Owners of small private pools with flat floors want the sand, grit and leaves gone without a hose or a mains lead in the water. A pool equipment brand wants a cordless pool cleaning robot for them, sold under its own name through retail chains. It buys on a yearly contract and expects the price to fall by about 3% a year, so parts with only one possible source are unwelcome.

The owner presses a button, lets the robot sink and leaves it. It must turn back at a wall by itself and not clean the same strip on the way back. One person lifts it out by hand or with a cord; the water must run out and the dirt stay in. Emptying it takes no tools. It lives in chlorinated or salt water up to 30 °C, and in the sun.

The maker moulds plastics and rubber, and has presswork, turning, tube bending, die-cutting, welding and final assembly in house or nearby. Castings, electronics, motors, cells and standard parts come from regular suppliers.

| Item | Target or limit |
|---|---|
| Volume | 50,000 a year |
| Size, any position of the lifting point | within 400 × 400 × 200 mm |
| Mass, drained | 4 kg at most |
| Depth and sealing | 3 m, IP68 |
| Supply | 11.1 V battery, 33 W rated |
| Running time | 90 minutes |
| Floor cleaned on a charge | 80 m² |
| Charger, already stocked | 12.6 V, 1.8 A, 5.5 × 2.1 mm barrel plug |
| Dirt | takes in 8 mm grains, holds back 0.15 mm |
| Lift, full of water | 80 N |
| Safety | a 12 mm rod reaches no powered moving part |
| Cost to make | 45 euros |

## Design

## What the brief turns into

- At 3 m the water presses with 0.03 MPa. Every opening of the dry space needs a seal that this pressure doesn't open.
- 33 W from 11.1 V is 3 A. Ninety minutes at that level would take 4.5 Ah.
- The 80 N lift runs from the lifting point through the upper body to whatever opens for emptying.
- Cleaning needs a strong flow anyway. If that flow can also move the robot, a drive is saved.

## Moving and cleaning with the same water

| Option | At the brief's limits | Verdict |
|---|---|---|
| Driven wheels and a suction pump | 20 m/min on 40 mm wheels is 159 rpm, about 20:1 below a pump motor | Extra motor, gears and wet shaft seals: too dear |
| One pump, outlet that swings round | One pump motor, but a second sealed drive for the outlet | Saves nothing |
| Two fixed pumps, back to back | One runs at a time, so the battery is no larger | Chosen |

Both ends use the same pump halves, impeller, motor cap, outlet rim and flap, so one set of moulds serves both. This is the main answer to the cost aim.

Each impeller is 54.6 mm across with a pitch of 22.5 mm. At 3,250 rpm it sweeps π(27.3² − 8²) × 22.5 × 3,250 = 157 L/min. With slip I expect about 110 L/min. The outlet has about 1,970 mm², so the jet leaves at 0.93 m/s and pushes with 1.83 kg/s × 0.93 = 1.7 N. The wheels only have to roll freely.

The impeller needs an estimated 0.055 N·m. A brushed 12 V 555 motor is rated at 0.06 N·m, and many makers sell that size; only its stepped stainless shaft is made to order. Its own bearings carry the impeller, with no gearing. The motor lies along the robot, its face 70 mm from the middle. The two motors, 57 mm long each, fit end to end with 26 mm between their cans, and the robot stays 348 mm long.

## One dry pod

Separate housings for motors, battery and electronics would need wet cables and a gland at each end. One pod holds everything electrical, and no wire enters the water.

- **Joint:** a 2.8 mm silicone cord lies in a 2.2 mm groove (21% squeeze) under ten screws. At depth, 0.03 MPa × 129 × 97 mm presses the hood down with about 375 N.
- **Shafts:** each leaves through a greased double-lip seal in the motor cap.
- **Button:** it works through a rubber membrane. Water acts on about 8 mm of diameter, 0.03 × 50 = 1.5 N, and the switch needs 5 N.
- **Relief:** a rubber plug in the air-test port blows out if a cell vents.

A single string of three 2.2 Ah cells would give 2.2 × 0.92 / 2.6 A = 47 minutes, so the pack has two strings: six 18650 cells, 4.4 Ah. They lie flat under the motors, which keeps weight low and the height within 200 mm.

## Coming back on another line

With wheels at the corners, the two that steer would need different angles to follow an arc. I set them in a diamond. The side wheels always run straight, and only the end wheels turn. With both end axles at 15°, opposite ways, all four wheels share a centre at 150 / tan 15° = 560 mm.

No actuator turns them. Each end axle lies loose in an eye and a slot of its fork. Its wheel spins it, and on reversal it rolls along the slot to the trailing end. Nose first the robot runs straight; backing, it runs in an arc. A knock sensor on the main board feels the wall, with a time-out behind it.

## Dirt in, water out

Two 14 mm slots across the tray take in the dirt, and silicone leaves close them when the pump stops. The brushes are open rakes with 9 mm between tufts and 45 mm in the middle for leaves. Apart from the wheels and tufts, the lowest parts under the tray are the drain flaps. They clear the floor by 9.8 mm, so 8 mm grains pass.

A filter bag would have to be turned out by hand. Flat screens lift out and rinse clean. A 180 µm screen lies under a 100 µm one, and suction presses both against an unbroken rib of the deck. One frame mould and one cutting die serve both.

Bars in the deck leave gaps of 7 mm, and 9.3 mm at the ends. Vanes in the outlets leave less than 11 mm. Both stop a 12 mm rod.

Four drain flaps open when the robot is lifted, under mesh that keeps the dirt in.

## Sinking upright

The pod's air lifts high up, so ballast lies in the tray: two bars of 100 × 25.4 × 12.7 mm, 0.25 kg each. Stainless steel would stand the water but costs more. I use coated mild steel in a box that is welded shut. At 3.5 kg the robot sinks in salt water only if it displaces under 3.4 litres; that volume and its centre have yet to be worked out.

## Materials and processes

At 50,000 a year moulds pay for every shaped plastic piece. Moulding asks for about 1° of draft, even walls near 2.5 mm and few slides.

| Pieces | Material | Process |
|---|---|---|
| Shell, cover, strap, panel, button, deck, tray, outlet rims, ballast lid | ASA, for sun | injection moulded |
| Pump halves, flap strips | ABS | injection moulded |
| Pod base and hood | PC-ABS V0 | injection moulded |
| Battery clamp | ABS V0 | injection moulded |
| Impellers | PP-GF30 | injection moulded |
| Motor caps | PBT-GF30 | injection moulded |
| Handle | PA6-GF30 | injection moulded |
| Forks, latches, outlet flaps | acetal | injection moulded |
| Wheels, filter frames, brush holders | PP | injection moulded |
| Light window | PC | injection moulded |
| Gasket, membrane, relief plug, charging cap, drain flaps | silicone | pressed |
| Intake flaps | silicone | die-cut |
| Meshes; pads | nylon weave; foam | die-cut |
| Ballast | mild steel | sawn, coated |
| Boards | FR4 | etched, assembled |

Bought: motors, pack, shaft seals, O-rings, charging socket with its brass nut, plugs, brushes, a silica gel sachet, and stainless pins, clips, nuts and screws.

## Wires

Pack and motor leads are 18 AWG. Each has a plug on the main board, and the pack's fits no other socket. Leads to the hood have a loop of slack, so that it can lie beside the base while they are plugged in. The charging inlet has a 2.5 A fuse for the 1.8 A charger and a switch that opens above 14 V.

## Building and opening it

1. Tray: drain meshes and flaps, ballast and lid, intake flaps, brushes, wheels in their forks, screens.
2. Pod: battery, clamp and main board in the base; controls, motors and impellers in the hood. Plug in, close, test with air, fit the relief plug.
3. Deck: latches, lower pump halves, pod, upper pump halves, then cover with strap and handle, shell, and outlet rims.
4. Press the upper body onto the tray until both latches catch.

The owner pulls two latches to reach the screens. Ribs stop the tray from going on the wrong way round. An outlet rim pulls out to clear hair.

## Check against the brief

| Target | Verdict |
|---|---|
| 50,000 a year | Open until mould output and assembly time are worked out: moulded, pressed, cut or bought pieces throughout |
| 400 × 400 × 200 mm | Met: 348 × 326 × 176 mm with the handle upright |
| 4 kg | Met: 3.5 kg |
| 3 m, IP68 | To be tested; each pod gets an air test |
| 11.1 V, 33 W | To be tested: about 2.6 A × 11.1 V = 29 W at the rated voltage; a full pack takes more at first, about 3 A × 12.6 V = 38 W, a miss (see Motor below) |
| 90 minutes | To be tested: 4.4 Ah × 0.92 / 2.6 A = 1.56 h |
| 80 m² | To be tested: 20 m/min × 0.16 m × 90 min = 288 m², 3.6 times the floor, with speed assumed and no overlap. Half turns all go right, so facing walls lead back to the first line: the controller must vary the backing time |
| Charger | Met: 5.5 × 2.1 mm socket |
| 8 mm grains; 0.15 mm held | Grains fit the gaps, but 1.83 L/s through two 160 × 14 mm slots is 0.41 m/s, and a round 8 mm quartz grain sinks at about 0.6 m/s: the slots must be narrower or the flow larger; mesh opening is 0.10 mm, rim seal to be tested |
| 80 N lift | To be tested: pulled at a corner, 40 mm off the middle, the handle's bar loads one side of the strap with 80 × (40 + 10.4) / 20.8 = 194 N, or 194 / (6 × 3 mm) = 11 MPa; handle, screws and latches need a pull test |
| 12 mm rod | Met: widest gap under 11 mm |
| Chlorine, salt, 30 °C, sun | Not shown: acetal, nylon and nitrile need a soak test, and outer pieces other than ASA a UV-stable grade |
| 45 euros | Not costed, nor is the 3% yearly fall: both need a sum of parts and labour before release; served by shared end parts, jet drive, common motors and plain steel ballast |

Still open:

- **Running time:** the charging diode ends the charge at about 92%, which leaves only some three minutes in hand. At the full 33 W the pack would fall short of 90 minutes. It needs 2.6 Ah cells: 5.2 × 0.92 / 3 A = 96 minutes.
- **Motor:** at 11.1 V it has only 8% of torque in hand, and the higher current from a full pack uses that up. Its 3 A is then 9% above the rated 33 W / 12 V = 2.75 A and falls as the pack drains; the motor's heat has to be tested from a full charge. The controller must chop a full pack's voltage to 11.1 V on average; that isn't in the model yet.
- **Walls:** a soft touch may not trip the knock sensor, and then only the time-out turns the robot. The sensor's threshold must be set on slow, slanting touches.
- **End axles:** they depend on friction to roll over, so grit in the slots is a risk; if they jam in sand, they need more play.

design.py (build123d, millimetres) builds the pieces and their assembly, and ends with product, the parts list, where each made piece names the folder of its shop programs. Its other words: bodies: what moves as one, the first standing still; joins: how the copies of a body hold; joints: a tree, each at 0 in the pose drawn; holds_by: the pair that keeps a setting, or hand, or load; lifted: off the floor for this move; stops: copies that meet at the end of a range; rolls: how it runs on the floor; cables: drawn only; order: each copy with the way it comes from, and how far; show: about six seconds of the product at work; slack: loose by nature, but captive; along: threaded on before the wire is fixed; bends: pressed aside as the other moves; limbs: a latch, tab or flap that bends as part of its piece; yearly: how many are made in a year; spec: the ratings, loads, sizes and flows of such a product; drives: what moves each axis. Part 1 of 3:

FILE: design.py
"""Cordless jet-driven pool cleaner. x across, y along (nose at -y), z up from the pool floor.
The two ends are alike: sizes along y are those of the rear one."""
import math
from functools import cache

from build123d import *


# ---- Moulding and fastening
WALL, DRAFT, SHUT_DRAFT, PLAY = 2.5, 1, 2.5, 0.2
SCREW_D, SCREW_L, LONG_SCREW_L = 2.9, 9.5, 13  # ISO 7049 pan heads that form their thread
PILOT_D, PILOT_DEPTH, CLEAR_D, BOSS_D, TOWER_D = 2.3, 8.5, 3.4, 6.4, 11

# ---- Skin. A ring is a quarter of a closed line, from the side to the rear end.
SEAM_Z = 57  # deck on tray
SEAM = [(148, 0), (147.9, 32), (147.5, 62), (144.5, 91), (133, 116), (114, 139), (93, 157), (75, 167), (56, 171), (29, 173), (0, 174)]
EDGE = [(162, 0, 80), (161, 36, 80), (158, 70, 81), (148, 99, 83), (131, 124, 85), (112, 144, 87), (94, 158, 86), (77, 167, 79), (58, 171, 69), (29, 172.5, 66), (0, 173, 66)]
FLANK = [(140, 0, 103), (139, 33, 103), (135, 63, 102), (125, 89, 101), (111, 113, 99), (96, 133, 96), (82, 147, 90), (67, 157, 79), (50, 165, 71), (26, 168.5, 68), (0, 170, 67.5)]
COLLAR = [(107, 0, 120), (105, 29, 119), (101, 56, 117), (94, 79, 114), (85, 100, 110), (75, 117, 105), (65, 131, 98), (53, 142, 92), (39, 151, 86), (20, 157, 82), (0, 159, 81)]
COLLAR_H, COLLAR_W = [6, 6, 6, 6, 6, 7, 8, 10, 11, 11, 11], 3.2  # over the flank
SKIRT_Z, SKIRT_TOP_Y, SKIRT_FOOT_Y = 55, 73, 52
SLIT_Y, SLIT_W, SLIT_H = 44, 2.6, 9
SCOOP_X, SCOOP_Y, SCOOP_W, SCOOP_L, SCOOP_DIP = 132, 48, 16, 24, 4
# Cover: y, height of the crown, and a point (x, z) of that section
DOME = [(0, 156, 107, 125), (42, 154.5, 104, 123), (64, 152, 99, 120), (86, 145.5, 91, 114), (108, 134, 81, 107), (126, 120, 69, 100), (140, 106, 60, 91), (152, 89, 57, 76), (164, 68, 57, 56)]
# Its three terraces on each side: y, and where each steps down, as a share of that x
TERRACES = [(0, 0.435, 0.585, 0.73), (25, 0.445, 0.595, 0.745), (45, 0.475, 0.635, 0.79), (62, 0.555, 0.725, 0.88), (76, 0.72, 0.87, 1.0), (92, 0.97, 1.05, 1.13), (112, 1.07, 1.13, 1.18), (164, 1.08, 1.14, 1.19)]
TERRACE_H, TERRACE_END = 3, 88
COVER_FOOT = [(0, 109), (56, 106), (100, 99), (131, 87), (151, 76), (164, 68)]  # y, z of its lower edge
COVER_SEAM, DECK_SEAM, LINE_W, LINE_DEPTH = [(47, 138), (53, 135.5), (59, 132.5), (65, 128.5), (71, 123.5)], 6, 0.8, 0.3  # fine seams: outlet to collar, and up the deck at that point of its ring
VENTS, VENT_W, VENT_L = [(8.3, 46), (12.6, 51.5), (17, 56.5)], 1.5, 27  # let the air out as it sinks
# Tray: the poles of its side, as height and inset from the seam; a flat under each of its four slanted sides
TRAY_Z, TRAY_WALL = 11, 2.8
TRAY_SIDE = [(SEAM_Z, 0), (42, 1), (14, 21), (TRAY_Z, 31)]
FACET_TURN, FACET_R, FACET_Z, FACET_LEAN = 44, 171, 38, 44
TRAY_FLOOR = TRAY_Z + TRAY_WALL

# ---- Deck
DECK_Z = SEAM_Z + WALL
SHELL_SCREWS, SHELL_TOWER_Z = [(122, 70), (94, 127)], 86
COVER_SCREWS, COVER_TOWER_Z = [(72, 88)], 108
SCUPPER_Y, SCUPPER_L = 40, 24
LATCH_X, LATCH_Z, LATCH_W, LATCH_T, LATCH_FOOT_Z, LATCH_SCREW = 150.8, 77, 44, 1.6, 42, (139, 16)
LATCH_KNEE_Z, LATCH_FLARE, FINGER_X = 48, 3.2, 135  # the foot flares out to find the tray; a fingertip goes into a pocket behind it
GUIDES, GUIDE_INSET = (3, 8, 12, 17), 6.5  # wedges under the lip lead the deck into the tray from 3.7 aside
CATCH_Z, CATCH_W, HOOK, HOOK_PLAY = 54, 26, 2, 0.3  # the tray's ledge, and how far the latch hooks under it
LATCH_STOP_Y, LATCH_STOP_Z, LATCH_PULL = 12, 56, 2.4  # ribs in the skirt end the latch's travel
GRILLE_PITCH, GRILLE_BARS = 9, 9  # keep fingers out of the pumps while the tray is off

# ---- Outlets
AXIS_Z = 101  # motors, impellers, outlets
ALONG = Plane((0, 0, AXIS_Z), (1, 0, 0), (0, 1, 0))  # its z runs to the rear outlet
RIM_A, RIM_B, RIM_WALL, RIM_BACK, RIM_PROUD, OVAL = 49.4, 17.7, 2.5, 117, 0.7, 3
BORE_A, BORE_B = RIM_A - RIM_WALL, RIM_B - RIM_WALL
RIM_ARM_X, RIM_ARM_W, RIM_ARM_END, RIM_CATCH, RIM_BARB = 46.4, 7.6, 100, 104, 0.7
RIM_BARB_Y = RIM_CATCH - PLAY - RIM_BARB  # its back slopes at 45 degrees, so that a rim pulls out to clear hair
SEAT_Y, SEAT_LEAN, FLAP_T, FLAP_A, FLAP_B = 127, 17, 2, 44, 14.8
FLAP_HINGE, FLAP_PIN_D, FLAP_PIN_L, FLAP_PIN_X, FLAP_OPEN = 7.3, 2, 12, 35.5, 70  # the hinge lies in the seat, above its middle
FLAP_HINGE_Y, FLAP_HINGE_Z = SEAT_Y - FLAP_HINGE * math.sin(math.radians(SEAT_LEAN)), AXIS_Z + FLAP_HINGE * math.cos(math.radians(SEAT_LEAN))

# ---- Pumps
PUMP_WALL, PUMP_FLANGE, SHROUD_R = 2, 2.5, 28
CHAMBER_W, CHAMBER_BACK, CHAMBER_FRONT, CHAMBER_H = 98, 60, 86, 35.5
DUCT_FROM, DUCT_TO, BLEED_D = 96, 116, 1.5  # round to oval; the hole that lets the air out
GUARD_X, GUARD_Y, GUARD_L = (4.5, 13.5, 22.5, 31.5), 111.5, 9  # vanes that keep fingers out and take the swirl off the jet
PUMP_SCREWS, PUMP_PEG = [(55.5, 70), (40, 93)], (53, 79)
IMPELLER_R, HUB_R, HUB_FROM, HUB_TO, BLADES, BLADE_SPAN, BLADE_FROM, BLADE_RISE = 27.3, 8, 12, 25, 3, 96, 16, 6  # from the motor's face
BORE_WAIST = (HUB_FROM + HUB_TO) / 2
MOTOR_Y, MOTOR_D, MOTOR_L, MOTOR_BOSS_D, MOTOR_BOSS_H, MOTOR_SCREW_X, TAG_X, TAG_L = 70, 35.8, 57, 13, 4.5, 12.5, 12, 5  # 555 can
SHAFT_D, HUB_BORE, SHAFT_FLAT, SHAFT_L = 5, 3.175, 2.6, 30.5  # the nut clamps the impeller on the step between the two diameters
SEAL_D, SEAL_W, SEAL_GRIP = 10, 4, 0.25
PORT_Y, PORT_R, CAP_FLANGE_R, CAP_FLANGE_T, CAP_SCREW_R, PORT_RING = 59, 19.9, 31.5, 3, 27.5, (39.5, 2)

# ---- Sealed pod
POD_WALL, POD_W, POD_L, POD_R = 3, 122, 90, 9  # inside, at the joint
POD_JOINT_Z, POD_TOP_Z, POD_SHOULDER = 71.5, 145, (40, 132)  # half width of the flat top, height at the side
POD_FLANGE_W, POD_FLANGE_L, POD_FLANGE_R = 150, 117, 20
POD_SCREWS, POD_FEET = [(70.5, 0), (70.5, 31), (36, 54.5)], [(70.5, 16)]
GASKET_D, GASKET_OUT, GROOVE_W, GROOVE_H = 2.8, 3.7, 3.6, 2.2
POD_FLOOR = DECK_Z + POD_WALL
CELL_D, CELLS, PACK_L = 18.5, 6, 71  # 18650 cells in their sleeve, with the protection board
PAD_T, PAD_SQUEEZED, PAD_X, PAD_SIZE = 4, 2.8, 37, (30, 56)
CLAMP_Z, CLAMP_T, CLAMP_SCREWS = POD_FLOOR + CELL_D + PAD_SQUEEZED, 2, [(36, 40.5)]
SHIELD_GAP, SHIELD_T, SHIELD_L = 0.8, 1.6, 72  # the clamp's trough between motors and cells
RELIEF_AT, RELIEF_D, RELIEF_GRIP, RELIEF_BEAD = (-27, 24), 8, 0.2, 0.5  # port for the air test; its plug blows out at about 1 bar if a cell vents
BOARD_T, MAIN_AT, MAIN_W, MAIN_L, MAIN_HOLES = 1.6, (38.5, 0, 92), 38, 80, [(14.5, 25)]
KEY_AT, KEY_W, KEY_FROM, KEY_TO, KEY_HOLES = (0, 0, 132.4), 29, -32, 42, [(-9.5, -12), (9.5, -12), (-9.5, 24), (9.5, 24)]
LAMPS_Y, SWITCH_H, KEY_WINDOW_D = (31, 35.5, 39.5), 5, 13
# Plugs (JST, and an XT30 that only the pack's lead fits): poles, pitch, hole in the board, and width, depth and height as mated
VH, XH, PH, XT30 = (2, 3.96, 1.7, 7.9, 8.5, 16.5), (2, 2.5, 1.0, 7.4, 5.8, 9.8), (6, 2, 0.75, 13.9, 4.5, 8), (2, 5, 1.8, 10.2, 5.2, 17)
# On the main board: kind, middle of the pins, and whether pin 1 is to the left (1) or right (-1)
PLUGS = {"J1": (XT30, -9.3, 33, 1), "J2": (VH, 12, 11, -1), "J3": (VH, 12, -5, -1), "J4": (XH, 1, 34.2, -1), "J5": (PH, 0, -34, 1)}
KEY_PLUG = (PH, 0, -5.5, 1)

# ---- Controls
PANEL_Y, PANEL_W, PANEL_L, PANEL_Z, PANEL_WALL = -10, 30, 60, 157, 2
PANEL_SCREWS = [(x, y) for x in (-20.5, 20.5) for y in (-22, 2)]
BUTTON_Y, BUTTON_D, BUTTON_Z = -24, 16, 158.5
BUTTON_SKIRT_D, BUTTON_STEM_D, BUTTON_TRAVEL, SWITCH_GAP = 18, 3.2, 1.5, 0.5
MEMBRANE_W, MEMBRANE_FREE_D, MEMBRANE_T, MEMBRANE_SQUEEZED, PLUNGER_D, PLUNGER_T = 24, 10, 2, 1.55, 6, 2.5
SOCKET_Y, SOCKET_M, WELL_D, WELL_LIP = 5, 8, 14, 0.8  # 5.5 x 2.1 barrel socket
CAP_D, CAP_T, CAP_TIP = 29, 4, 18
TETHER_Y, TETHER_D, TETHER_HOLE, TETHER_HEAD, TETHER_SLACK = -8.7, 3.8, 4.4, 6, 4.4  # it slides up until the plug is out, then hangs on its head
WINDOW_Y, WINDOW_W, WINDOW_L, WINDOW_FLANGE = 40.5, 8, 24, 2.5
STRAP_FRONT, STRAP_KNEE, STRAP_BACK, STRAP_FRONT_W, STRAP_KNEE_W, STRAP_Z, STRAP_WALL = 64, 106, 113, 15, 29, 153.2, 2.6
STRAP_SEAM_Y, STRAP_RECESS = 76, 1  # its sides are sunk under the band, not open: they carry the handle's bar
STRAP_SCREW_X, STRAP_SCREW_Y, STRAP_SEAT_Z = 4.5, 86, 143
EYE_SCREWS, EYE_SEAT_Z, EYE_HEAD_Z = [(-7.4, 103.8), (7.4, 103.8)], 138.6, 132.6  # two more behind the handle's bar close the strap's eye
CHEEK_X, CHEEK_L = 8.8, 14  # the strap's sides are thicker where the bar bears on them
HANDLE_Y, HANDLE_Z, HANDLE_TILT = 96.5, 147, -10
HANDLE_W, HANDLE_BAR_W, HANDLE_REACH, HANDLE_D, HANDLE_T, GRIP_H = 93, 48, 26, 6, 4.4, 9
SADDLE_X, SADDLE_W, BAR_COLLAR_D, BAR_COLLAR_W = 6, 2, 8.4, 1.8  # two collars on the bar run between the cover's saddles and keep it centred

# ---- Wheels, in a diamond. The side ones run straight. Each end axle lies loose in an eye and a slot of its fork, and its wheel spins it,
# so on each reversal it rolls (it needn't slide) along the slot's roof to the trailing end. Nose first, both stand straight. Backing off a wall,
# both stand at SKEW, opposite ways, and all four wheels roll about one centre, 560 to the right.
WHEEL_D, WHEEL_W, HUB_W, AXLE_D, AXLE_L = 40, 14, 16.4, 4, 28
END_WHEEL_Y, SIDE_WHEEL_X = 150, 121
SKEW, AXLE_HEAD_GAP, CLIP_Z, CLIP_GROOVE, CLIP_T = 15, 0.5, 25.3, 3.2, 0.6  # DIN 6799 clip
WRONG_WAY_Y = 162  # a rib on the deck's rear and one on the tray's front meet if the tray is put on the wrong way round
WELL_Z, WELL_ROOF, END_WELL, SIDE_WELL = 45, 2.5, (46, 126), (48, 106)  # wells: width, inner wall
FORK_GAP, FORK_LEG, FORK_L = 18, 3, 18
STEM_D, STEM_Z, PEG_D, PEG_Y = 8, 51.5, 3.5, -16  # a fork is screwed up against its stem's end and clocked by a peg
EYE_X = (FORK_GAP + FORK_LEG) / 2

# ---- In the tray
SCREEN_Z, SCREEN_INSET, FRAME_H, FRAME_W, MESH_T, EYE = 41, 8.55, 4.5, 4, 0.3, (40, 29)
SEAL_RIB = (1.3, 2.9)  # from the frame's edge: the deck's unbroken rib bears here, and suction draws the screens tighter onto it
SCREEN_TOP = SCREEN_Z + 2 * FRAME_H
INTAKE_Y, INTAKE_W, INTAKE_L, INTAKE_Z, INTAKE_OPEN = 58, 14, 160, 23, 60
LEAF_T, LEAF_SQUEEZED, SPACER_D = 1.2, 1, 5.8
STRIP_Y, STRIP_W, STRIP_T, STRIP_SCREWS = 72.5, 9, 2.2, (-72, -24, 24, 72)
DRAIN_X, DRAIN_Y, DRAIN_W, DRAIN_L, DRAIN_STUD, STUD_D = 48, 122, 36, 17, (12, 107.5), 3  # at the ends, because it hangs nose down from its handle
BALLAST, LID_T, LID_LIP = (100, 25.4, 12.7), 2.5, (1.4, 2)  # welded into a dry box, under a foam pad
BALLAST_BOX, BALLAST_LID_Z = (BALLAST[0] + 1.3, 2 * BALLAST[1] + 1.5), TRAY_FLOOR + BALLAST[2] + PAD_SQUEEZED
# The brushes are open rakes, sunk into the tray: grit passes the 9 between two tufts, and leaves the 45 in the middle. The two rows are staggered.
# Their tips stay clear of the floor, so that the wheels carry the robot.
BRUSH_Y, BRUSH_L, BRUSH_W, BRUSH_BACK, BRUSH_SCREW_X, HOLDER_T, HOLDER_W = 97, 150, 5, 3, 82, 2, 10
BRUSH_Z, BRUSH_TIP_Z, TUFT_D, TUFT_PITCH, TUFT_FROM, TUFTS = 15, 1.5, 3, 12, 24, 5


# ======== Shapes that several pieces use

def table(rows):
    """A smooth, even function of y through rows of (y, a, b, c)."""
    rows = [(-r[0], *r[1:]) for r in rows[:0:-1]] + rows
    curve = Edge.make_spline([Vector(*r[1:]) for r in rows], parameters=[float(r[0]) for r in rows]).geom_adaptor()
    return lambda y: curve.Value(y).Coord()


def ease(t):
    t = min(max(t, 0), 1)
    return t * t * (3 - 2 * t)


def corners(*spots):
    """Each spot in all four quarters."""
    return list(dict.fromkeys((sx * x, sy * y) for x, y in spots for sx in (1, -1) for sy in (1, -1)))


def around(quarter):
    """The points of a whole ring from those of its quarter."""
    half = [Vector(p) for p in quarter] + [Vector(-p.X, p.Y, p.Z) for p in map(Vector, quarter[-2::-1])]
    return half + [Vector(p.X, -p.Y, p.Z) for p in half[-2:0:-1]]


def closed_curve(quarter):
    points = around(quarter)
    return Edge.make_spline(points, periodic=True, parameters=[k / len(points) for k in range(len(points) + 1)]).geom_adaptor()


def spans(quarter):
    """A smooth closed line through a ring's points, as one edge for each row of the skin's tables."""
    curve, count, steps = closed_curve(quarter), 4 * (len(SEAM) - 1), (len(quarter) - 1) // (len(SEAM) - 1)
    stations = [[(span + k / steps) / count for k in range(steps + 1)] for span in range(count)]
    return [Edge.make_spline([Vector(curve.Value(t)) for t in ts], [Vector(curve.DN(t, 1)) for t in (ts[0], ts[-1])], parameters=ts, scale=False) for ts in stations]


def ring(quarter):
    return Wire(spans(quarter))


def finer(quarter, times=6):
    """The same ring through more points."""
    curve, count = closed_curve(quarter), (len(quarter) - 1) * times
    return [Vector(curve.Value(k / count / 4)) for k in range(count + 1)]


def headings(quarter):
    """The way that a ring runs at each of its points."""
    points = around(quarter)
    return [(points[k + 1] - points[k - 1]) * 8 - (points[k + 2] - points[k - 2]) for k in range(len(quarter))]


def moved(quarter, out=0.0, up=0.0, z=None):
    """A ring moved outward and up, or laid at the height z; each is one size, or one for each point."""
    each = lambda v: v if isinstance(v, list) else [v] * len(quarter)
    return [Vector(p.X, p.Y, (p.Z if h is None else h) + u) + Vector(t.Y, -t.X).normalized() * o
            for p, t, o, u, h in zip(map(Vector, quarter), headings(quarter), each(out), each(up), each(z))]


def arch(first, middle, last):
    """The three rings that steer a band from first through middle to last."""
    return [first, [2 * m - (a + b) / 2 for a, m, b in zip(first, middle, last)], last]


def patch(edges):
    """A face from the first edge to the last, drawn toward those between."""
    if len(edges) == 2:
        return Face.make_surface_from_curves(*edges)
    return Face.make_bezier_surface([[Vector(pole) for pole in edge.geom_adaptor().BSpline().Poles()] for edge in edges])


def band(*runs):
    """Faces over each run of rings, and straight on to the first ring of the next run."""
    links = [[run[-1], after[0]] for run, after in zip(runs, runs[1:]) if run[-1] is not after[0]]
    return [patch(edges) for run in (*runs, *links) if len(run) > 1 for edges in zip(*map(spans, run))]


def lofted(*quarters):
    """A solid between two level rings."""
    return Solid(Shell([Face(ring(quarters[0])), *band(quarters), Face(ring(quarters[-1]))]))


def drawn(face, z0, z1, draft=DRAFT, on=Plane.XY):
    """A flat outline drawn out from z0 to z1, and narrowing on the way."""
    face = Pos(Z=z0) * face.faces()[0]
    if face.normal_at().Z * (z1 - z0) < 0:
        face = -face
    way = Vector(0, 0, z1 - z0)
    return on.location * (Solid.extrude_taper(face, way, draft) if draft else Solid.extrude(face, way))


def post(x, y, z0, z1, d, draft=DRAFT, on=Plane.XY):
    """A round boss or core pin, d across at z0."""
    base, high = Plane((x, y, z0), (1, 0, 0), (0, 0, math.copysign(1, z1 - z0))), abs(z1 - z0)
    tip = d / 2 - high * math.tan(math.radians(draft))
    return on.location * (Solid.make_cone(d / 2, tip, high, base) if draft else Solid.make_cylinder(d / 2, high, base))


def pilot(x, y, z0, z1, on=Plane.XY):
    """The cored hole of a thread-forming screw that enters at z0, with its lead-in."""
    way, r = math.copysign(1, z1 - z0), PILOT_D / 2
    return on.location * Pos(x, y) * turned([(0, z0), (r + 0.4, z0), (r, z0 + 0.5 * way), (r - abs(z1 - z0) / 110, z1), (0, z1)])


def pad(x, y, z0, z1, w, l, r=0.0, draft=DRAFT, turn=0, on=Plane.XY):
    """A block, rib or pocket, w by l at z0, with corners of radius r; oblong if r is half its width."""
    with BuildSketch() as sketch:
        with Locations((x, y)):
            if r >= min(w, l) / 2:
                SlotOverall(max(w, l), min(w, l), rotation=turn + 90 * (l > w))
            elif r:
                RectangleRounded(w, l, r, rotation=turn)
            else:
                Rectangle(w, l, rotation=turn)
    return drawn(sketch.sketch, z0, z1, draft, on)


def outline(points, r=0.0):
    """A flat outline through corners, all rounded by r."""
    with BuildSketch() as sketch:
        with BuildLine():
            Polyline(*points, close=True)
        make_face()
        if r:
            fillet(sketch.vertices(), r)
    return sketch.sketch


def both_sides(points):
    """The corners of a symmetric outline from those of its right half."""
    return points + [(-x, y) for x, y in points[::-1]]


def turned(profile):
    """A solid revolved about z from its (r, z) corners."""
    return Solid.revolve(Face(Wire.make_polygon([(r, 0, z) for r, z in profile])), 360, Axis.Z)


def stud(grip):
    """A rubber stud that is pulled through a wall so thick; it stands on z = 0."""
    r = STUD_D / 2
    return turned([(0, 0), (r, 0), (r, grip), (r + 0.6, grip), (r + 0.6, grip + 0.5), (r - 0.5, grip + 3), (0, grip + 3)])


def beneath(line, reach=250):
    """All that lies under a line in the plane x = 0, right across the robot."""
    a, b = line @ 0, line @ 1
    back = Wire.make_polygon([b, (0, b.Y, -50), (0, a.Y, -50), a], close=False)
    return Pos(X=-reach) * Solid.extrude(Face(Wire(line.edges() + back.edges())), (2 * reach, 0, 0))


def oval(a, b, y, full=OVAL):
    """A section across the jet at y: half width a, half height b; full is 2 for a circle."""
    ways = [(math.sin(k * math.pi / 16), math.cos(k * math.pi / 16)) for k in range(32)]
    points = [Vector(a * u / r, y, AXIS_Z + b * v / r) for u, v in ways for r in [(abs(u) ** full + abs(v) ** full) ** (1 / full)]]
    return Wire([Edge.make_spline(points, periodic=True, parameters=[float(k) for k in range(33)])])


def oval_tube(a, b, y0, y1, grow=0.0):
    return Solid.make_loft([oval(a, b, y0), oval(a + grow, b + grow, y1)], ruled=True)


def skin_at(solid, x, y):
    """The plane that touches the top of a solid at x, y."""
    point, normal = max(solid.find_intersection_points(Axis((x, y, 0), (0, 0, 1))), key=lambda hit: hit[0].Z)
    return Plane(point, x_dir=Vector(0, 1, 0).cross(normal), z_dir=normal)


def over(plane):
    return pad(0, 0, 0, 40, 70, 70, draft=0, on=plane)


ENDS = [Location(), Rot(Z=180)]  # rear, then front; right, then left


def twice(*solids):
    return [end * solid for end in ENDS for solid in solids]


def quarters(solid):
    return twice(solid, solid.mirror(Plane.XZ))


# ======== Skin

dome_row, terrace_row = table(DOME), table(TERRACES)


def dome_z(x, y, wall=0.0):
    """Height of the cover without its terraces, or of a face that lies so far inside it."""
    def height(x, y):
        crown, wide, side = dome_row(y)
        return crown - (crown - side) * (0.65 * (x / wide) ** 2 + 0.35 * (x / wide) ** 6)
    slope = math.hypot(height(x + 0.5, y) - height(x - 0.5, y), height(x, y + 0.5) - height(x, y - 0.5))
    return height(x, y) - wall * math.hypot(1, slope)


def dome_section(y, wall):
    """The crown, and three coves on each side of it, each a step lower."""
    breaks = [dome_row(y)[1] * share for share in (*terrace_row(y), 1.25)]
    step = TERRACE_H * max(1 - (y / TERRACE_END) ** 6, 0) ** 2
    spline = lambda points: Edge.make_spline([Vector(x, y, z) for x, z in points], parameters=[float(k) for k in range(len(points))])
    inward = 0.4 * max(wall, 0)  # keeps the wall even at the steps
    edges = [spline([((x := breaks[0] * k / 6) - inward * k / 6, dome_z(x - inward * k / 6, y, wall)) for k in range(-6, 7)])]
    for n, (a, b) in enumerate(zip(breaks, breaks[1:])):
        cove = [(x := a + (b - a) * (k / 8) ** 1.5 - inward, dome_z(x, y, wall) - step * (n + 1 - (1 - (k / 8) ** 1.5) ** (6, 6, 20)[n])) for k in range(9)]
        edges = [spline([(-x, z) for x, z in cove[::-1]]), *edges, spline(cove)]
    a, b = edges[0] @ 0, edges[-1] @ 1
    return Wire(edges + Wire.make_polygon([b, (b.X, y, 0), (a.X, y, 0), a], close=False).edges())


@cache
def dome(wall=0.0):
    return Solid.make_loft([dome_section(y, wall) for y in range(-162, 163, 6)])


def cover_foot(lift=0.0):
    """The line of the cover's lower edge, seen from the side."""
    points = [Vector(0, -y, z + lift) for y, z in COVER_FOOT[:0:-1]] + [Vector(0, y, z + lift) for y, z in COVER_FOOT]
    return Wire([Edge.make_line(points[0] - (0, 80, 0), points[0]), Edge.make_spline(points), Edge.make_line(points[-1], points[-1] + (0, 80, 0))])


def cover_plan(wall):
    """The cover's side, just inside the collar and leaning in by its draft."""
    lean = math.tan(math.radians(DRAFT))
    return lofted(*(moved(COLLAR, [-2 * PLAY - wall - (z - c[2] + 6) * lean for c in COLLAR], z=z) for z in (60 - wall, 170)))


def flank(share, wall=0.0):
    """A ring on the shell's flank, from 0 at the collar to 1 at the edge, or so far inside it."""
    foot = moved(COLLAR, [COLLAR_W + h / 9 for h in COLLAR_H], [1 - h for h in COLLAR_H])
    at = lambda s: [f * ((1 - s) * (1 - 2 * s)) + Vector(m) * (4 * s * (1 - s)) + Vector(e) * (s * (2 * s - 1)) for f, m, e in zip(foot, FLANK, EDGE)]
    share = share if isinstance(share, list) else [share] * len(EDGE)
    return [at(s)[k] - (at(s + 0.01)[k] - at(s - 0.01)[k]).cross(headings(at(s))[k]).normalized() * wall for k, s in enumerate(share)]


def shell_hem(out=0.0, up=0.0):
    """The shell's lower edge, which drops to a skirt on each side."""
    edge = finer(EDGE)
    drop = [(p.Z - 2.8 - SKIRT_Z) * ease((SKIRT_TOP_Y - p.Y) / (SKIRT_TOP_Y - SKIRT_FOOT_Y)) for p in edge]
    return moved(edge, [0.3 + out + d / 45 for d in drop], [up - 2.8 - d for d in drop])


@cache
def shell_skin():
    """Collar, flank, rolled edge and skirts as one band."""
    width = [(Vector(e) - f).length for e, f in zip(EDGE, flank(0))]
    across = lambda start, short, t: [start / w + (1 - (start + short) / w) * t for w in width]
    top = arch(*(flank(across(2.5, 1.5, t)) for t in (0, 0.5, 1)))
    lip = [moved(COLLAR, COLLAR_W - 1.2), moved(COLLAR, COLLAR_W - 0.1), moved(COLLAR, COLLAR_W, -1.2)]
    root = [[f + (c - f).normalized() * 2.5 for f, c in zip(flank(0), lip[-1])], flank(0), top[0]]
    inside = moved(COLLAR)
    runs = [[inside], lip, root, top, [top[-1], moved(EDGE), moved(EDGE, 0.1, -1.5)], [shell_hem()], [shell_hem(-2)],
            arch(*(flank(across(0, 3.2, t), WALL) for t in (1, 0.5, 0))), [moved(COLLAR, 0.15, [0.5 - h for h in COLLAR_H])], [inside]]
    return Solid(Shell(band(*runs)))


def facets(wall=0.0):
    """What the four flats take off the tray."""
    flat = Rot(Z=FACET_TURN) * Pos(FACET_R, 0, FACET_Z) * Rot(Y=90 + FACET_LEAN) * pad(15, 0, -wall, 30, 70, 160, draft=0)
    return quarters(flat)


def tray_rings(wall=0.0):
    """The rings that steer the tray's side from rim to floor, or a face so far inside it."""
    rows = [TRAY_SIDE[0], *TRAY_SIDE, TRAY_SIDE[-1]]
    leans = [0, *[math.atan2(b[1] - a[1], a[0] - b[0]) for a, b in zip(rows, rows[2:])][1:-1], math.pi / 2]
    return [moved(SEAM, -inset - wall * math.cos(a), z=z + wall * math.sin(a)) for (z, inset), a in zip(TRAY_SIDE, leans)]


def wells(grow=0.0, z0=0, z1=WELL_Z):
    """The four wheel wells, open downward and outward."""
    shrink = 2 * (z0 - WELL_Z) * math.tan(math.radians(DRAFT)) - 2 * grow
    return twice(pad(0, END_WELL[1] + 40, z0, z1, END_WELL[0] - shrink, 80 - shrink, 6 + grow), pad(SIDE_WELL[1] + 40, 0, z0, z1, 80 - shrink, SIDE_WELL[0] - shrink, 6 + grow))


def finger_pockets(grow=0.0):
    """Room for a fingertip behind each latch, over the side wells."""
    return twice(pad(FINGER_X + 20, 0, WELL_Z - 1 + grow, CATCH_Z + grow, 40 + 2 * grow, LATCH_W + 2 * grow, 4 + grow))


# Under each wheel's centre, with its axle's eye toward -x: rear, front, right, left. The end forks stand half the skew round, about their eyes.
AXLES = [end * spot for spot in (Pos(0, END_WHEEL_Y), Pos(SIDE_WHEEL_X, 0)) for end in ENDS]
FORKS = [at * Pos(X=-EYE_X) * Rot(Z=turn) * Pos(X=EYE_X) for at, turn in zip(AXLES, (-SKEW / 2, SKEW / 2, 0, 0))]
BRUSHES = [end * Pos(TUFT_PITCH / 4, BRUSH_Y) for end in ENDS]


# ======== Upper body

def strap_seat(grow, z0, z1):
    return pad(0, STRAP_SCREW_Y, z0, z1, 2 * STRAP_SCREW_X + BOSS_D + 2 * grow, BOSS_D + 2 * grow, 20)


def outlet_holes():
    return twice(oval_tube(RIM_A + PLAY, RIM_B + PLAY, RIM_BACK - 2, 235, 1))


def cover_seam():
    section = lambda x, y: [(x, v, dome_z(x, v) + up) for way, up in ((-1, -LINE_DEPTH), (1, -LINE_DEPTH), (1.6, 1), (-1.6, 1)) for v in [y + way * LINE_W / 2]]
    return Solid.make_loft([Wire.make_polygon(section(x, y)) for x, y in COVER_SEAM])


def make_cover():
    openings = [(0, PANEL_Y, PANEL_W + 0.8, PANEL_L + 0.8), (0, WINDOW_Y, WINDOW_W + 0.6, WINDOW_L + 0.6), *((side * x, y, VENT_W, VENT_L) for x, y in VENTS for side in (1, -1))]
    with BuildPart() as room:
        add(dome(WALL))
        add(cover_plan(WALL), mode=Mode.INTERSECT)
        add([post(x, y, COVER_TOWER_Z, 150, BOSS_D, -0.6) for x, y in corners(*COVER_SCREWS)], mode=Mode.SUBTRACT)
        add(strap_seat(2.3, 152, STRAP_SEAT_Z - 2.2), mode=Mode.SUBTRACT)
        add([post(x, y, EYE_HEAD_Z, EYE_SEAT_Z, BOSS_D + 1.6, -DRAFT) for x, y in EYE_SCREWS], mode=Mode.SUBTRACT)
    with BuildPart() as cover:
        add(dome())
        add(cover_plan(0), mode=Mode.INTERSECT)
        add(beneath(cover_foot()), mode=Mode.SUBTRACT)
        add([pad(x, HANDLE_Y, 136, HANDLE_Z - HANDLE_D / 2 - PLAY, SADDLE_W, 6.5) for x in (-SADDLE_X, SADDLE_X)])  # saddles under the handle's bar
        add([post(x, y, EYE_SEAT_Z, EYE_HEAD_Z, BOSS_D + 0.8, -DRAFT) for x, y in EYE_SCREWS])
        add(room.part, mode=Mode.SUBTRACT)
        add([pad(x, y, 145, 158, w, l, w, 0) for x, y, w, l in openings], mode=Mode.SUBTRACT)  # panel, light, vents
        add([strap_seat(0.45, 152, STRAP_SEAT_Z), *(pilot(x, y, COVER_TOWER_Z, dome_z(x, y, WALL) - 1.5) for x, y in corners(*COVER_SCREWS))], mode=Mode.SUBTRACT)
        add([post(x, STRAP_SCREW_Y, STRAP_SEAT_Z - 3, STRAP_SEAT_Z + 1, CLEAR_D, 0) for x in (-STRAP_SCREW_X, STRAP_SCREW_X)], mode=Mode.SUBTRACT)
        add([hole for x, y in EYE_SCREWS for hole in (post(x, y, EYE_HEAD_Z, EYE_SEAT_Z, CLEAR_D, 0), post(x, y, EYE_HEAD_Z, EYE_HEAD_Z - 3, BOSS_D, -DRAFT))], mode=Mode.SUBTRACT)
        add(outlet_holes(), mode=Mode.SUBTRACT)
        add(quarters(cover_seam()), mode=Mode.SUBTRACT)
    return cover.part


def skirt_slits():
    return [pad(x, y, SKIRT_Z - 1, SKIRT_Z + SLIT_H, 14, SLIT_W, draft=3) for x, y in corners((EDGE[1][0], SLIT_Y))]


def make_shell():
    skin, bosses, holes, scoops = shell_skin(), [], [], []
    for x, y in corners(*SHELL_SCREWS):
        under = skin_at(skin, x, y).offset(-WALL / 2)
        bosses.append(post(x, y, SHELL_TOWER_Z, 120, BOSS_D, -0.6) - over(under))
        holes.append(pilot(x, y, SHELL_TOWER_Z, under.origin.Z - 2))
    for x, y in corners((SCOOP_X, SCOOP_Y)):  # a shallow scoop at each end of the grip, deepest at its outer end
        floor = skin_at(skin, x, y)
        floor = Plane(floor.offset(-0.5).location * Rot(X=-math.copysign(SCOOP_DIP, y)))
        scoops.append(pad(x, y, floor.origin.Z + 10, floor.origin.Z - 12, SCOOP_W + 2, SCOOP_L + 2, SCOOP_W, 5) & over(floor))
    stop = LATCH_X + LATCH_T + LATCH_PULL
    web = drawn(outline([(stop, LATCH_STOP_Z), (EDGE[0][0] - 0.7, LATCH_STOP_Z), (EDGE[0][0] - 2.5, 81.5), (stop - 1, 87.7), (stop - 0.6, LATCH_STOP_Z + 4.8)]), -20, 20, 0, Plane.XZ)
    with BuildPart() as shell:
        add(skin)
        add(bosses)
        add(twice(*(web & pad(stop, y, LATCH_STOP_Z, 90, 20, 1.2, draft=-0.55) for y in (-LATCH_STOP_Y, LATCH_STOP_Y))))  # the latches' stops
        add(holes + scoops, mode=Mode.SUBTRACT)
        add(skirt_slits(), mode=Mode.SUBTRACT)
    return shell.part


def tower(x, y, top, floor):
    """A hollow post on the deck, and its core; floor is what stays solid at its top."""
    lean = 2 * math.tan(math.radians(DRAFT))
    return post(x, y, DECK_Z - 1, top, TOWER_D + (top - DECK_Z) * lean), post(x, y, SEAM_Z - 1, top - floor, TOWER_D - 4 + (top - DECK_Z) * lean)


def chamber(z, wall=0.0, grow=0.0):
    """Plan of a pump's inlet chamber at a height: width, length, corner radius."""
    less = 2 * (wall - grow + abs(AXIS_Z - z) * math.tan(math.radians(DRAFT)))
    return CHAMBER_W - less, CHAMBER_FRONT - CHAMBER_BACK - less, 6 - less / 2


CHAMBER_Y = (CHAMBER_BACK + CHAMBER_FRONT) / 2
PUMP_SEAT_Z = AXIS_Z - PUMP_FLANGE


def deck_guides():
    """Wedges from the lip's edge down to the sealing rib."""
    line, inner, tip = finer(SEAM, 2), -SCREEN_INSET - sum(SEAL_RIB) / 2, SCREEN_TOP + 0.5
    side = [(-4.4, SEAM_Z + 1), (-4.4, SEAM_Z - 4), (-GUIDE_INSET, tip), (inner, tip), (inner, SEAM_Z + 1)]
    wedge = drawn(outline(side), -2, 2, 0, Plane.XZ) & pad(-7, 0, SEAM_Z + 1, SCREEN_TOP, 12, 1.7)
    return [copy for k in GUIDES for way in [headings(line)[k]] for copy in quarters(Pos(line[k]) * Rot(Z=math.degrees(math.atan2(-way.X, way.Y))) * wedge)]


def make_deck():
    rim = [e[2] - 4.1 for e in EDGE]
    lean = [-0.33 - (z - DECK_Z) / 16 for z in rim]
    rings = [moved(SEAM, [o - WALL for o in lean], z=DECK_Z), moved(SEAM, [o - 2 for o in lean], z=rim), moved(SEAM, lean, z=rim), moved(SEAM, -0.33, z=DECK_Z), moved(SEAM, -0.3, z=SEAM_Z),
             moved(SEAM, -3.2, z=SEAM_Z), moved(SEAM, -4.2, z=SEAM_Z - 4), moved(SEAM, -5.4, z=SEAM_Z - 4), moved(SEAM, -5.6, z=SEAM_Z)]  # wall, seam, and the lip that enters the tray
    sleeves = [tower(x, y, z + 1.2, WALL + 1.2) for spots, z in ((SHELL_SCREWS, SHELL_TOWER_Z), (COVER_SCREWS, COVER_TOWER_Z)) for x, y in corners(*spots)]
    stands = [tower(x, y, PUMP_SEAT_Z - PILOT_DEPTH - 1, 2) for x, y in corners(*PUMP_SCREWS)]
    foot, top = (moved(wall, LINE_W / 2 - LINE_DEPTH + 0.1)[DECK_SEAM] for wall in (rings[3], rings[2]))
    taper = math.tan(math.radians(DRAFT))
    with BuildPart() as deck:
        add(Solid(Shell([Face(ring(rings[0])), *band(*([q] for q in rings)), Face(ring(rings[-1]))])))
        add(quarters(Solid.make_cylinder(LINE_W / 2 + 0.1, (top - foot).length, Plane(foot + (top - foot) / 50, z_dir=top - foot))), mode=Mode.SUBTRACT)  # seams
        add([pad(x, 0, SEAM_Z, SEAM_Z - 5, 20, LATCH_W + 2 * WELL_ROOF + 2, draft=-DRAFT) for x in (-SEAM[0][0], SEAM[0][0])], mode=Mode.SUBTRACT)  # the lip clears the finger pockets
        add(screen_area(SEAL_RIB[0], SCREEN_TOP, SEAM_Z + 1, -taper) - screen_area(SEAL_RIB[1], SCREEN_TOP - 1, SEAM_Z + 2, taper))  # seals on the fine screen's rim, right round
        add(deck_guides())
        add([pad(x, y, 100, DECK_Z + 0.4, 24, SCUPPER_L, draft=3) for x, y in corners((SEAM[1][0], SCUPPER_Y))], mode=Mode.SUBTRACT)  # the upper body drains here
        add([outside for outside, core in sleeves + stands])
        add([post(x, y, PUMP_SEAT_Z, PUMP_SEAT_Z - PILOT_DEPTH - 2, BOSS_D, -DRAFT) for x, y in corners(*PUMP_SCREWS)])
        add([post(x, y, LATCH_Z, DECK_Z - 1, BOSS_D, -DRAFT) for x, y in corners(LATCH_SCREW)])
        for turn in (0, 180):  # kerbs that place each pump's foot, and ribs
            add([Rot(Z=turn) * pad(x, CHAMBER_FRONT + 0.4, DECK_Z - 1, DECK_Z + 2.5, 20, 1.6) for x in (-20, 20)])
            add([Rot(Z=turn) * pad(x, 112, DECK_Z - 1, DECK_Z + 6, 1.6, 40, draft=0.7) for x in (-60, -22, 22, 60)])
            add([Rot(Z=turn) * pad(106, y, DECK_Z - 1, DECK_Z + 6, 52, 1.6, draft=0.7) for y in (-56, -22, 22, 56)])
        add([pad(x, y, SEAM_Z + 1, SCREEN_TOP + 0.3, 12, 1.8) for x, y in corners((EYE[0], 0), (0, EYE[1]), (0, 105))])  # back the screens' eye and spokes against the suction
        add(pad(0, WRONG_WAY_Y, SEAM_Z + 1, WELL_Z + WELL_ROOF + 2, 1.8, 8))
        add([core for outside, core in sleeves + stands], mode=Mode.SUBTRACT)
        for spots, z in ((SHELL_SCREWS, SHELL_TOWER_Z), (COVER_SCREWS, COVER_TOWER_Z)):
            add([Pos(x, y, z) * turned([(0, -3), (CLEAR_D / 2, -3), (CLEAR_D / 2, 0), (BOSS_D / 2 + 0.3, 0), (BOSS_D / 2 + 0.8, 1.3), (0, 1.3)]) for x, y in corners(*spots)], mode=Mode.SUBTRACT)
        add([pilot(x, y, PUMP_SEAT_Z, PUMP_SEAT_Z - PILOT_DEPTH - 0.6) for x, y in corners(*PUMP_SCREWS)], mode=Mode.SUBTRACT)
        add([pilot(x, y, LATCH_Z, DECK_Z + 1) for x, y in corners(LATCH_SCREW)], mode=Mode.SUBTRACT)
        add([post(x, y, SEAM_Z, DECK_Z, CLEAR_D + 0.2, 0) for x, y in corners(*POD_FEET)], mode=Mode.SUBTRACT)
        add(post(0, 0, DECK_Z, DECK_Z - 0.8, 10, 30), mode=Mode.SUBTRACT)  # clears the scar of the pod's sprue
        bars = [pad((k - GRILLE_BARS // 2) * GRILLE_PITCH, CHAMBER_Y, SEAM_Z, DECK_Z, 2, 30) for k in range(GRILLE_BARS)]
        add(twice(*(pad(0, CHAMBER_Y, DECK_Z, SEAM_Z, *chamber(DECK_Z, PUMP_WALL)) - bars).solids()), mode=Mode.SUBTRACT)
    return deck.part


def make_latch():
    """Spring buckle behind the right skirt; it hooks under the tray's ledge."""
    (x, y), out, half = LATCH_SCREW, LATCH_X + LATCH_T, LATCH_W / 2
    leg = lambda at, side: (at, LATCH_Z + WALL / 2 + side * (WALL / 2 + (at - x) / 100))  # drafted about the screws
    side = [leg(x - 5, -1), leg(LATCH_X - 1, -1), (LATCH_X, LATCH_Z - 1.2), (LATCH_X, LATCH_KNEE_Z), (LATCH_X + LATCH_FLARE, LATCH_FOOT_Z), (out + LATCH_FLARE, LATCH_FOOT_Z),
            (out, LATCH_KNEE_Z + 1), (out, LATCH_Z + 1), leg(LATCH_X, 1), leg(x - 5, 1)]
    tip, top = LATCH_X - 0.3 - HOOK, CATCH_Z - HOOK_PLAY
    hook = [(LATCH_X + 0.5, top), (tip, top), (tip, top - 1), (LATCH_X, LATCH_KNEE_Z), (LATCH_X + 0.5, LATCH_KNEE_Z)]
    with BuildPart() as latch:
        add(drawn(outline(side), -half, half, 0, Plane.XZ))
        add(drawn(outline([(x - 6, 0.3 - half), (LATCH_X, -half), (out + 5, -half), (out + 5, half), (LATCH_X, half), (x - 6, half - 0.3)]), LATCH_FOOT_Z - 1, LATCH_Z + 5, 0), mode=Mode.INTERSECT)
        add(drawn(outline(hook), 1 - CATCH_W / 2, CATCH_W / 2 - 1, 0, Plane.XZ))
        add([post(x, way * y, LATCH_Z - 1, LATCH_Z + 4, CLEAR_D, 0) for way in (1, -1)], mode=Mode.SUBTRACT)
    return latch.part


def strap_foot(lift=0.0):
    """The line on which the strap stands: the cover's crown, and an arch over the handle's bar."""
    r = HANDLE_D / 2 + PLAY
    crown = lambda y0, y1: Edge.make_spline([Vector(0, y, dome_z(0, y) + 0.06 + lift) for y in (y0 + (y1 - y0) * k / 8 for k in range(9))])
    front, back = crown(40, HANDLE_Y - r - 0.5 - lift), crown(HANDLE_Y + r + 0.8 + lift, 138)
    arch = Edge.make_three_point_arc(*((0, HANDLE_Y + (r + lift) * math.cos(a), HANDLE_Z + (r + lift) * math.sin(a)) for a in (math.pi - 0.08, math.pi / 2, 0.08)))
    return Wire([front, Edge.make_line(front @ 1, arch @ 0), arch, Edge.make_line(arch @ 1, back @ 0), back])


def strap_plan(wall):
    front, back, slope = STRAP_FRONT + 4 * wall, STRAP_BACK + 2, (STRAP_KNEE_W - STRAP_FRONT_W) / 2 / (STRAP_KNEE - STRAP_FRONT)
    half = lambda y: STRAP_FRONT_W / 2 + slope * (y - STRAP_FRONT) + 0.9 - wall
    return drawn(outline(both_sides([(half(front), front - 0.9), (half(back), back + 2)]), 1.5), 128, STRAP_Z + 1, 2)


def strap_side(wall):
    with BuildSketch(Plane.YZ) as side:
        Polygon((50, 120), (STRAP_BACK + 2.5 - wall, 120), (STRAP_KNEE + 1.5 - wall * 0.8, STRAP_Z - wall), (50, STRAP_Z - wall), align=None)
        fillet(side.vertices().group_by(Axis.Y)[-1].sort_by(Axis.X)[-1], 5 - wall)
    return Pos(X=-40) * Solid.extrude(side.sketch.face(), (80, 0, 0))


def strap_body(wall):
    return strap_plan(wall) & strap_side(wall)


def strap_recesses():
    """Left and right: what lies under the band, outside its two webs."""
    under = strap_side(STRAP_WALL) & pad(0, STRAP_SEAM_Y + 30, 129, STRAP_Z, 90, 60, draft=0)
    return (under - strap_plan(STRAP_RECESS)).solids().sort_by(Axis.X)


def make_strap():
    screws = (-STRAP_SCREW_X, STRAP_SCREW_X)
    rib = pad(0, STRAP_SCREW_Y, STRAP_Z, 120, 40, 2.2)  # ties the front bosses to its sides
    cheeks = [pad(side * (CHEEK_X + 5), HANDLE_Y, STRAP_Z, EYE_SEAT_Z + 0.6, 10, CHEEK_L) for side in (-1, 1)]  # carry the bar and tie in the rear bosses
    with BuildPart() as strap:
        add(strap_body(0))
        add([strap_body(STRAP_WALL) - [rib, *cheeks], beneath(strap_foot(), 30)], mode=Mode.SUBTRACT)
        add([*strap_recesses(), pad(0, STRAP_SEAM_Y, STRAP_Z, STRAP_Z - LINE_DEPTH, 30, LINE_W, draft=30)], mode=Mode.SUBTRACT)
        add(post(HANDLE_Y, HANDLE_Z, -SADDLE_X, SADDLE_X, BAR_COLLAR_D + 3 * PLAY, 0, Plane.YZ), mode=Mode.SUBTRACT)  # clears the bar's collars
        add([post(x, STRAP_SCREW_Y, STRAP_SEAT_Z, STRAP_Z - 1, BOSS_D - 0.2, -0.6) for x in screws])
        add([post(x, y, EYE_SEAT_Z, STRAP_Z - 2.2, BOSS_D - 0.2, -0.6) for x, y in EYE_SCREWS])
        add([pilot(x, STRAP_SCREW_Y, STRAP_SEAT_Z, STRAP_Z - 1.8) for x in screws] + [pilot(x, y, EYE_SEAT_Z, STRAP_Z - 2.2) for x, y in EYE_SCREWS], mode=Mode.SUBTRACT)
    return strap.part


def make_handle():
    """A loop about its short bar, which lies along x."""
    t, journal, face = HANDLE_T / 2, STRAP_KNEE_W / 2 + 0.2, SADDLE_X - SADDLE_W / 2 - PLAY
    collar = turned([(0, face), (BAR_COLLAR_D / 2, face - 0.1), (BAR_COLLAR_D / 2, face - BAR_COLLAR_W + 0.5), (0, face - BAR_COLLAR_W)])
    loop = both_sides([(HANDLE_BAR_W / 2, -t), (HANDLE_W / 2 + 1, HANDLE_REACH - 4), (HANDLE_W / 2 - 1, HANDLE_REACH + t)])
    side = [(-5, 0), (-5, HANDLE_D / 2 + 0.1), (HANDLE_REACH - 10, HANDLE_D / 2 + 0.1), (HANDLE_REACH - 3.5, GRIP_H / 2), (HANDLE_REACH + 5, GRIP_H / 2), (HANDLE_REACH + 5, 0)]
    with BuildSketch() as plan:
        add(outline(loop, HANDLE_T + 0.4))
        offset(amount=-HANDLE_T, mode=Mode.REPLACE)
    with BuildPart() as handle:
        add(drawn(outline(loop, HANDLE_T + 0.4), 0, GRIP_H / 2 + 1, 4))
        add(drawn(plan.sketch, 0, GRIP_H / 2 + 1, -4), mode=Mode.SUBTRACT)
        add(drawn(outline(side), -HANDLE_W, HANDLE_W, 0, Plane.YZ), mode=Mode.INTERSECT)
        mirror(about=Plane.XY)
        Box(2 * journal, 10, 10, mode=Mode.SUBTRACT)
        Cylinder(HANDLE_D / 2, 2 * journal + 2, rotation=(0, 90, 0))
        add(twice(Rot(Y=90) * collar))
    return handle.part


def rim_pin_holes():
    return [post(FLAP_HINGE_Y, FLAP_HINGE_Z, side * (BORE_A - 4), side * 100, FLAP_PIN_D - 0.06, 0, Plane.YZ) for side in (1, -1)]


def make_outlet_rim():
    barb = RIM_ARM_X - PLAY - RIM_BARB
    arm = [(RIM_ARM_X + 0.15, RIM_BACK + 1), (RIM_ARM_X, RIM_CATCH), (barb, RIM_BARB_Y), (barb, RIM_BARB_Y - 0.6), (RIM_ARM_X + 0.1, RIM_ARM_END), (RIM_ARM_X + 1.5, RIM_ARM_END), (RIM_ARM_X + 1.9, RIM_BACK + 1)]
    with BuildPart() as rim:
        add(oval_tube(RIM_A, RIM_B, RIM_BACK, 161, -0.42))
        add(dome(-RIM_PROUD), mode=Mode.INTERSECT)
        add(oval_tube(BORE_A, BORE_B, RIM_BACK - 1, 162, 0.44), mode=Mode.SUBTRACT)
        for side in (1, -1):  # spring arms that catch on the pump housing
            add(drawn(outline([(side * x, y) for x, y in arm]), AXIS_Z - 4, AXIS_Z + 4, 0) & pad(0, 0, RIM_BACK + 1, RIM_ARM_END - 1, 120, RIM_ARM_W, draft=SHUT_DRAFT, on=ALONG))
        add(rim_pin_holes(), mode=Mode.SUBTRACT)
    return rim.part


SEAT = Pos(0, SEAT_Y, AXIS_Z) * Rot(X=SEAT_LEAN - 90)  # where the shut flap lies; its z points out, its y down


def flap_pin_holes():
    return [post(-FLAP_HINGE, 0, side * (FLAP_PIN_X - 0.3), side * 100, FLAP_PIN_D + PLAY, 0, Plane.YZ) for side in (1, -1)]


def make_outlet_flap():
    """z = 0 is its back."""
    with BuildPart() as flap:
        add(drawn(ALONG.to_local_coords(Face(oval(FLAP_A, FLAP_B, 0))), 0, FLAP_T, 0))
        for side in (1, -1):  # knuckles on its back
            add(post(-FLAP_HINGE, 0, side * (FLAP_PIN_X - 2.5), side * (FLAP_PIN_X + 5), FLAP_PIN_D + 2.2, 0, Plane.YZ) & pad(0, 0, -3, 0.5, 100, 40, draft=0))
        add(flap_pin_holes(), mode=Mode.SUBTRACT)
    return flap.part


def make_panel():
    """Its two wells stand on the membrane: one guides the button, the other stays dry round the socket."""
    foot, under = POD_TOP_Z + MEMBRANE_SQUEEZED, PANEL_Z - PANEL_WALL
    wells = [(BUTTON_Y, BUTTON_D + 0.6, BUTTON_SKIRT_D + 0.5), (SOCKET_Y, WELL_D, WELL_D + 2 * WELL_LIP)]  # y, mouth, bore
    with BuildPart() as panel:
        add(pad(0, PANEL_Y, POD_TOP_Z, PANEL_Z, PANEL_W + 0.4, PANEL_L + 0.4, PANEL_W))
        fillet(panel.edges().group_by(Axis.Z)[-1], 0.6)
        add([pad(0, y, POD_TOP_Z, POD_TOP_Z + WALL, 2 * x + 8, 8, 4) for x, y in PANEL_SCREWS[2:]])
        add(pad(0, PANEL_Y, POD_TOP_Z, under, PANEL_W - 2 * PANEL_WALL, PANEL_L - 2 * PANEL_WALL, PANEL_W), mode=Mode.SUBTRACT)
        add([post(0, y, under + 1, foot, bore + 3.8) for y, mouth, bore in wells])
        add([cut for y, mouth, bore in wells for cut in (post(0, y, under, foot, bore, -DRAFT), post(0, y, PANEL_Z, under, mouth, -DRAFT))], mode=Mode.SUBTRACT)
        add(post(0, TETHER_Y, PANEL_Z, PANEL_Z - 0.7, TETHER_HOLE + 1.4, 45), mode=Mode.SUBTRACT)
        add([post(0, TETHER_Y, under, PANEL_Z, TETHER_HOLE, 0), *(post(x, y, POD_TOP_Z, POD_TOP_Z + WALL, CLEAR_D, 0) for x, y in PANEL_SCREWS)], mode=Mode.SUBTRACT)
    return panel.part


PLUNGER_TIP = KEY_AT[2] + BOARD_T + SWITCH_H + SWITCH_GAP
STEM_TIP = PLUNGER_TIP + PLUNGER_T

def make_button():
    """Its shoulder keeps it under the panel; its skirt lands on the membrane before the switch is overloaded."""
    r, skirt, stem = BUTTON_D / 2, BUTTON_SKIRT_D / 2, BUTTON_STEM_D / 2
    shoulder, foot, roof, tip = PANEL_Z - PANEL_WALL, POD_TOP_Z + MEMBRANE_T + BUTTON_TRAVEL, BUTTON_Z - 2.3, STEM_TIP - 0.2
    with BuildPart() as button:
        with BuildSketch(Plane.XZ):
            with BuildLine():
                Polyline((0, BUTTON_Z), (0, tip), (stem - 0.6, tip), (stem - 0.15, tip + 0.5), (stem, roof), (r - 1.6, roof - 0.4), (r - 1.5, shoulder - 1.4), (skirt - 1.5, shoulder - 1.8),
                         (skirt - 1.4, foot), (skirt, foot), (skirt - 0.1, shoulder), (r, shoulder), (r - 0.1, BUTTON_Z - 1.2))
                TangentArc((0, BUTTON_Z), (r - 0.1, BUTTON_Z - 1.2), tangent=(1, 0))
            make_face()
        revolve()
        add(pad(skirt + 1.4, 0, shoulder, foot, 4, 10), mode=Mode.SUBTRACT)  # a flat keeps the gate's scar off the well
    return button.part


def make_button_membrane():
    """Seals both wells to the pod, and springs the button. Its free face is small, so that 3 m of water (1.5 N) doesn't press the 5 N switch."""
    z, top, r, bore, free = POD_TOP_Z, POD_TOP_Z + MEMBRANE_T, PLUNGER_D / 2, BUTTON_STEM_D / 2, MEMBRANE_FREE_D / 2
    sock = [(0, PLUNGER_TIP), (r - 0.5, PLUNGER_TIP), (r, z + 1), (free, z), (free + 1, z), (free + 1, top), (free + 0.2, top), (free, z + 0.9), (r, z + 1.9), (bore + 0.3, z + 1.9), (bore - 0.1, STEM_TIP), (0, STEM_TIP)]
    with BuildPart() as membrane:
        add(pad(0, (BUTTON_Y + SOCKET_Y) / 2, z, top, MEMBRANE_W, SOCKET_Y - BUTTON_Y + MEMBRANE_W, MEMBRANE_W, 0))
        add([post(0, BUTTON_Y, z, top, MEMBRANE_FREE_D + 1, 0), post(0, SOCKET_Y, z, top, WELL_D, 0)], mode=Mode.SUBTRACT)
        add(Pos(Y=BUTTON_Y) * turned(sock))
    return membrane.part


def make_charging_cap():
    """A teardrop with its tip to the front. Its hollow plug seals in the panel's mouth and snaps under it; a long headed stem tethers it."""
    r, plug, tether = CAP_D / 2, WELL_D / 2, TETHER_Y - SOCKET_Y
    stem, head, neck = TETHER_D / 2, TETHER_HEAD / 2, -PANEL_WALL - TETHER_SLACK
    bead = [(plug + 0.25, -PANEL_WALL), (plug + 0.7, -PANEL_WALL - 0.4), (plug + 0.7, -PANEL_WALL - 1.2), (plug - 0.7, -5.5)]
    with BuildPart() as cap:
        with BuildSketch():
            Circle(r)
            touch = math.acos(r / CAP_TIP)
            Polygon((0, 0), (-r * math.sin(touch), -r * math.cos(touch)), (0, -CAP_TIP), (r * math.sin(touch), -r * math.cos(touch)), align=None)
            fillet(vertices().sort_by(Axis.Y)[0], 4)
        extrude(amount=CAP_T)
        fillet(cap.edges().group_by(Axis.Z)[-1], 1)
        add(post(0, 0, 0, CAP_T / 2, 2 * (-tether - stem - 0.8), 5), mode=Mode.SUBTRACT)
        add(turned([(plug - 2, CAP_T / 2), (plug - 1.8, -5.5), *bead[::-1], (plug + 0.25, CAP_T / 2)]))
        add(Pos(Y=tether) * turned([(0, 0), (stem, 0), (stem, neck), (head, neck), (head, neck - 0.8), (stem - 0.4, neck - 3.2), (0, neck - 3.2)]))
    return cap.part


def window_foot(grow, z0, z1):
    return pad(0, WINDOW_Y, z0, z1, WINDOW_W + 2 * (WINDOW_FLANGE + grow), WINDOW_L + 2 * (WINDOW_FLANGE + grow), 20)


def make_light_window():
    top = Plane((0, WINDOW_Y, dome_z(0, WINDOW_Y)), (1, 0, 0), (0, dome_z(0, WINDOW_Y - 10) - dome_z(0, WINDOW_Y + 10), 20))
    with BuildPart() as window:
        add(window_foot(0, POD_TOP_Z, POD_TOP_Z + 1.8))
        add(pad(0, WINDOW_Y, POD_TOP_Z + 1, 158, WINDOW_W + 0.3, WINDOW_L + 0.3, WINDOW_W) - over(top))
        add(pad(0, WINDOW_Y, POD_TOP_Z, 158, WINDOW_W - 3.2, WINDOW_L - 3.2, WINDOW_W) - over(top.offset(-1.8)), mode=Mode.SUBTRACT)
    return window.part


# ======== Pumps

def duct(wall):
    """The water's way from the round shroud to the oval mouth, or the outside of its wall."""
    def size(y):
        t = ease((y - DUCT_FROM) / (DUCT_TO - DUCT_FROM))
        return [start + (end - start) * t for start, end in ((SHROUD_R, FLAP_A - 1), (SHROUD_R, BORE_B - PLAY - PUMP_WALL), (2, OVAL))]
    thick = lambda y, k: size(y)[k] + wall * math.hypot(1, (size(y + 1)[k] - size(y - 1)[k]) / 2)
    return Solid.make_loft([oval(thick(y, 0), thick(y, 1), y, size(y)[2]) for y in range(CHAMBER_FRONT - (1 if wall else 5), 138, 2)])


def mouth():
    """The duct's end from the side, as (y, z): the flap's seat, cut back at the top where the hinge turns."""
    seat = lambda z: (SEAT_Y - (z - AXIS_Z) * math.tan(math.radians(SEAT_LEAN)), z)
    step = FLAP_HINGE_Z - 3.5
    return [seat(AXIS_Z - 25), seat(step), (FLAP_HINGE_Y - 5.4, step), (FLAP_HINGE_Y - 6.6, AXIS_Z + 25)]


def pump_cuts():
    """What is taken off a housing: all before the mouth, and a notch that closes round the motor cap."""
    notch = post(0, 0, CHAMBER_BACK - 4, CHAMBER_BACK + 7, 2 * CAP_FLANGE_R + 0.3, 0, ALONG)
    lens = outline([(CHAMBER_BACK - 3, AXIS_Z), (CHAMBER_BACK - 0.2, AXIS_Z - 33), (CHAMBER_BACK + 3.2, AXIS_Z - 33), (CHAMBER_BACK + 6, AXIS_Z), (CHAMBER_BACK + 3.2, AXIS_Z + 33), (CHAMBER_BACK - 0.2, AXIS_Z + 33)])
    return [drawn(outline([*mouth(), (138, AXIS_Z + 25), (142, AXIS_Z), (138, AXIS_Z - 25)]), -50, 50, 0, Plane.YZ), notch & drawn(lens, -40, 40, 0, Plane.YZ)]
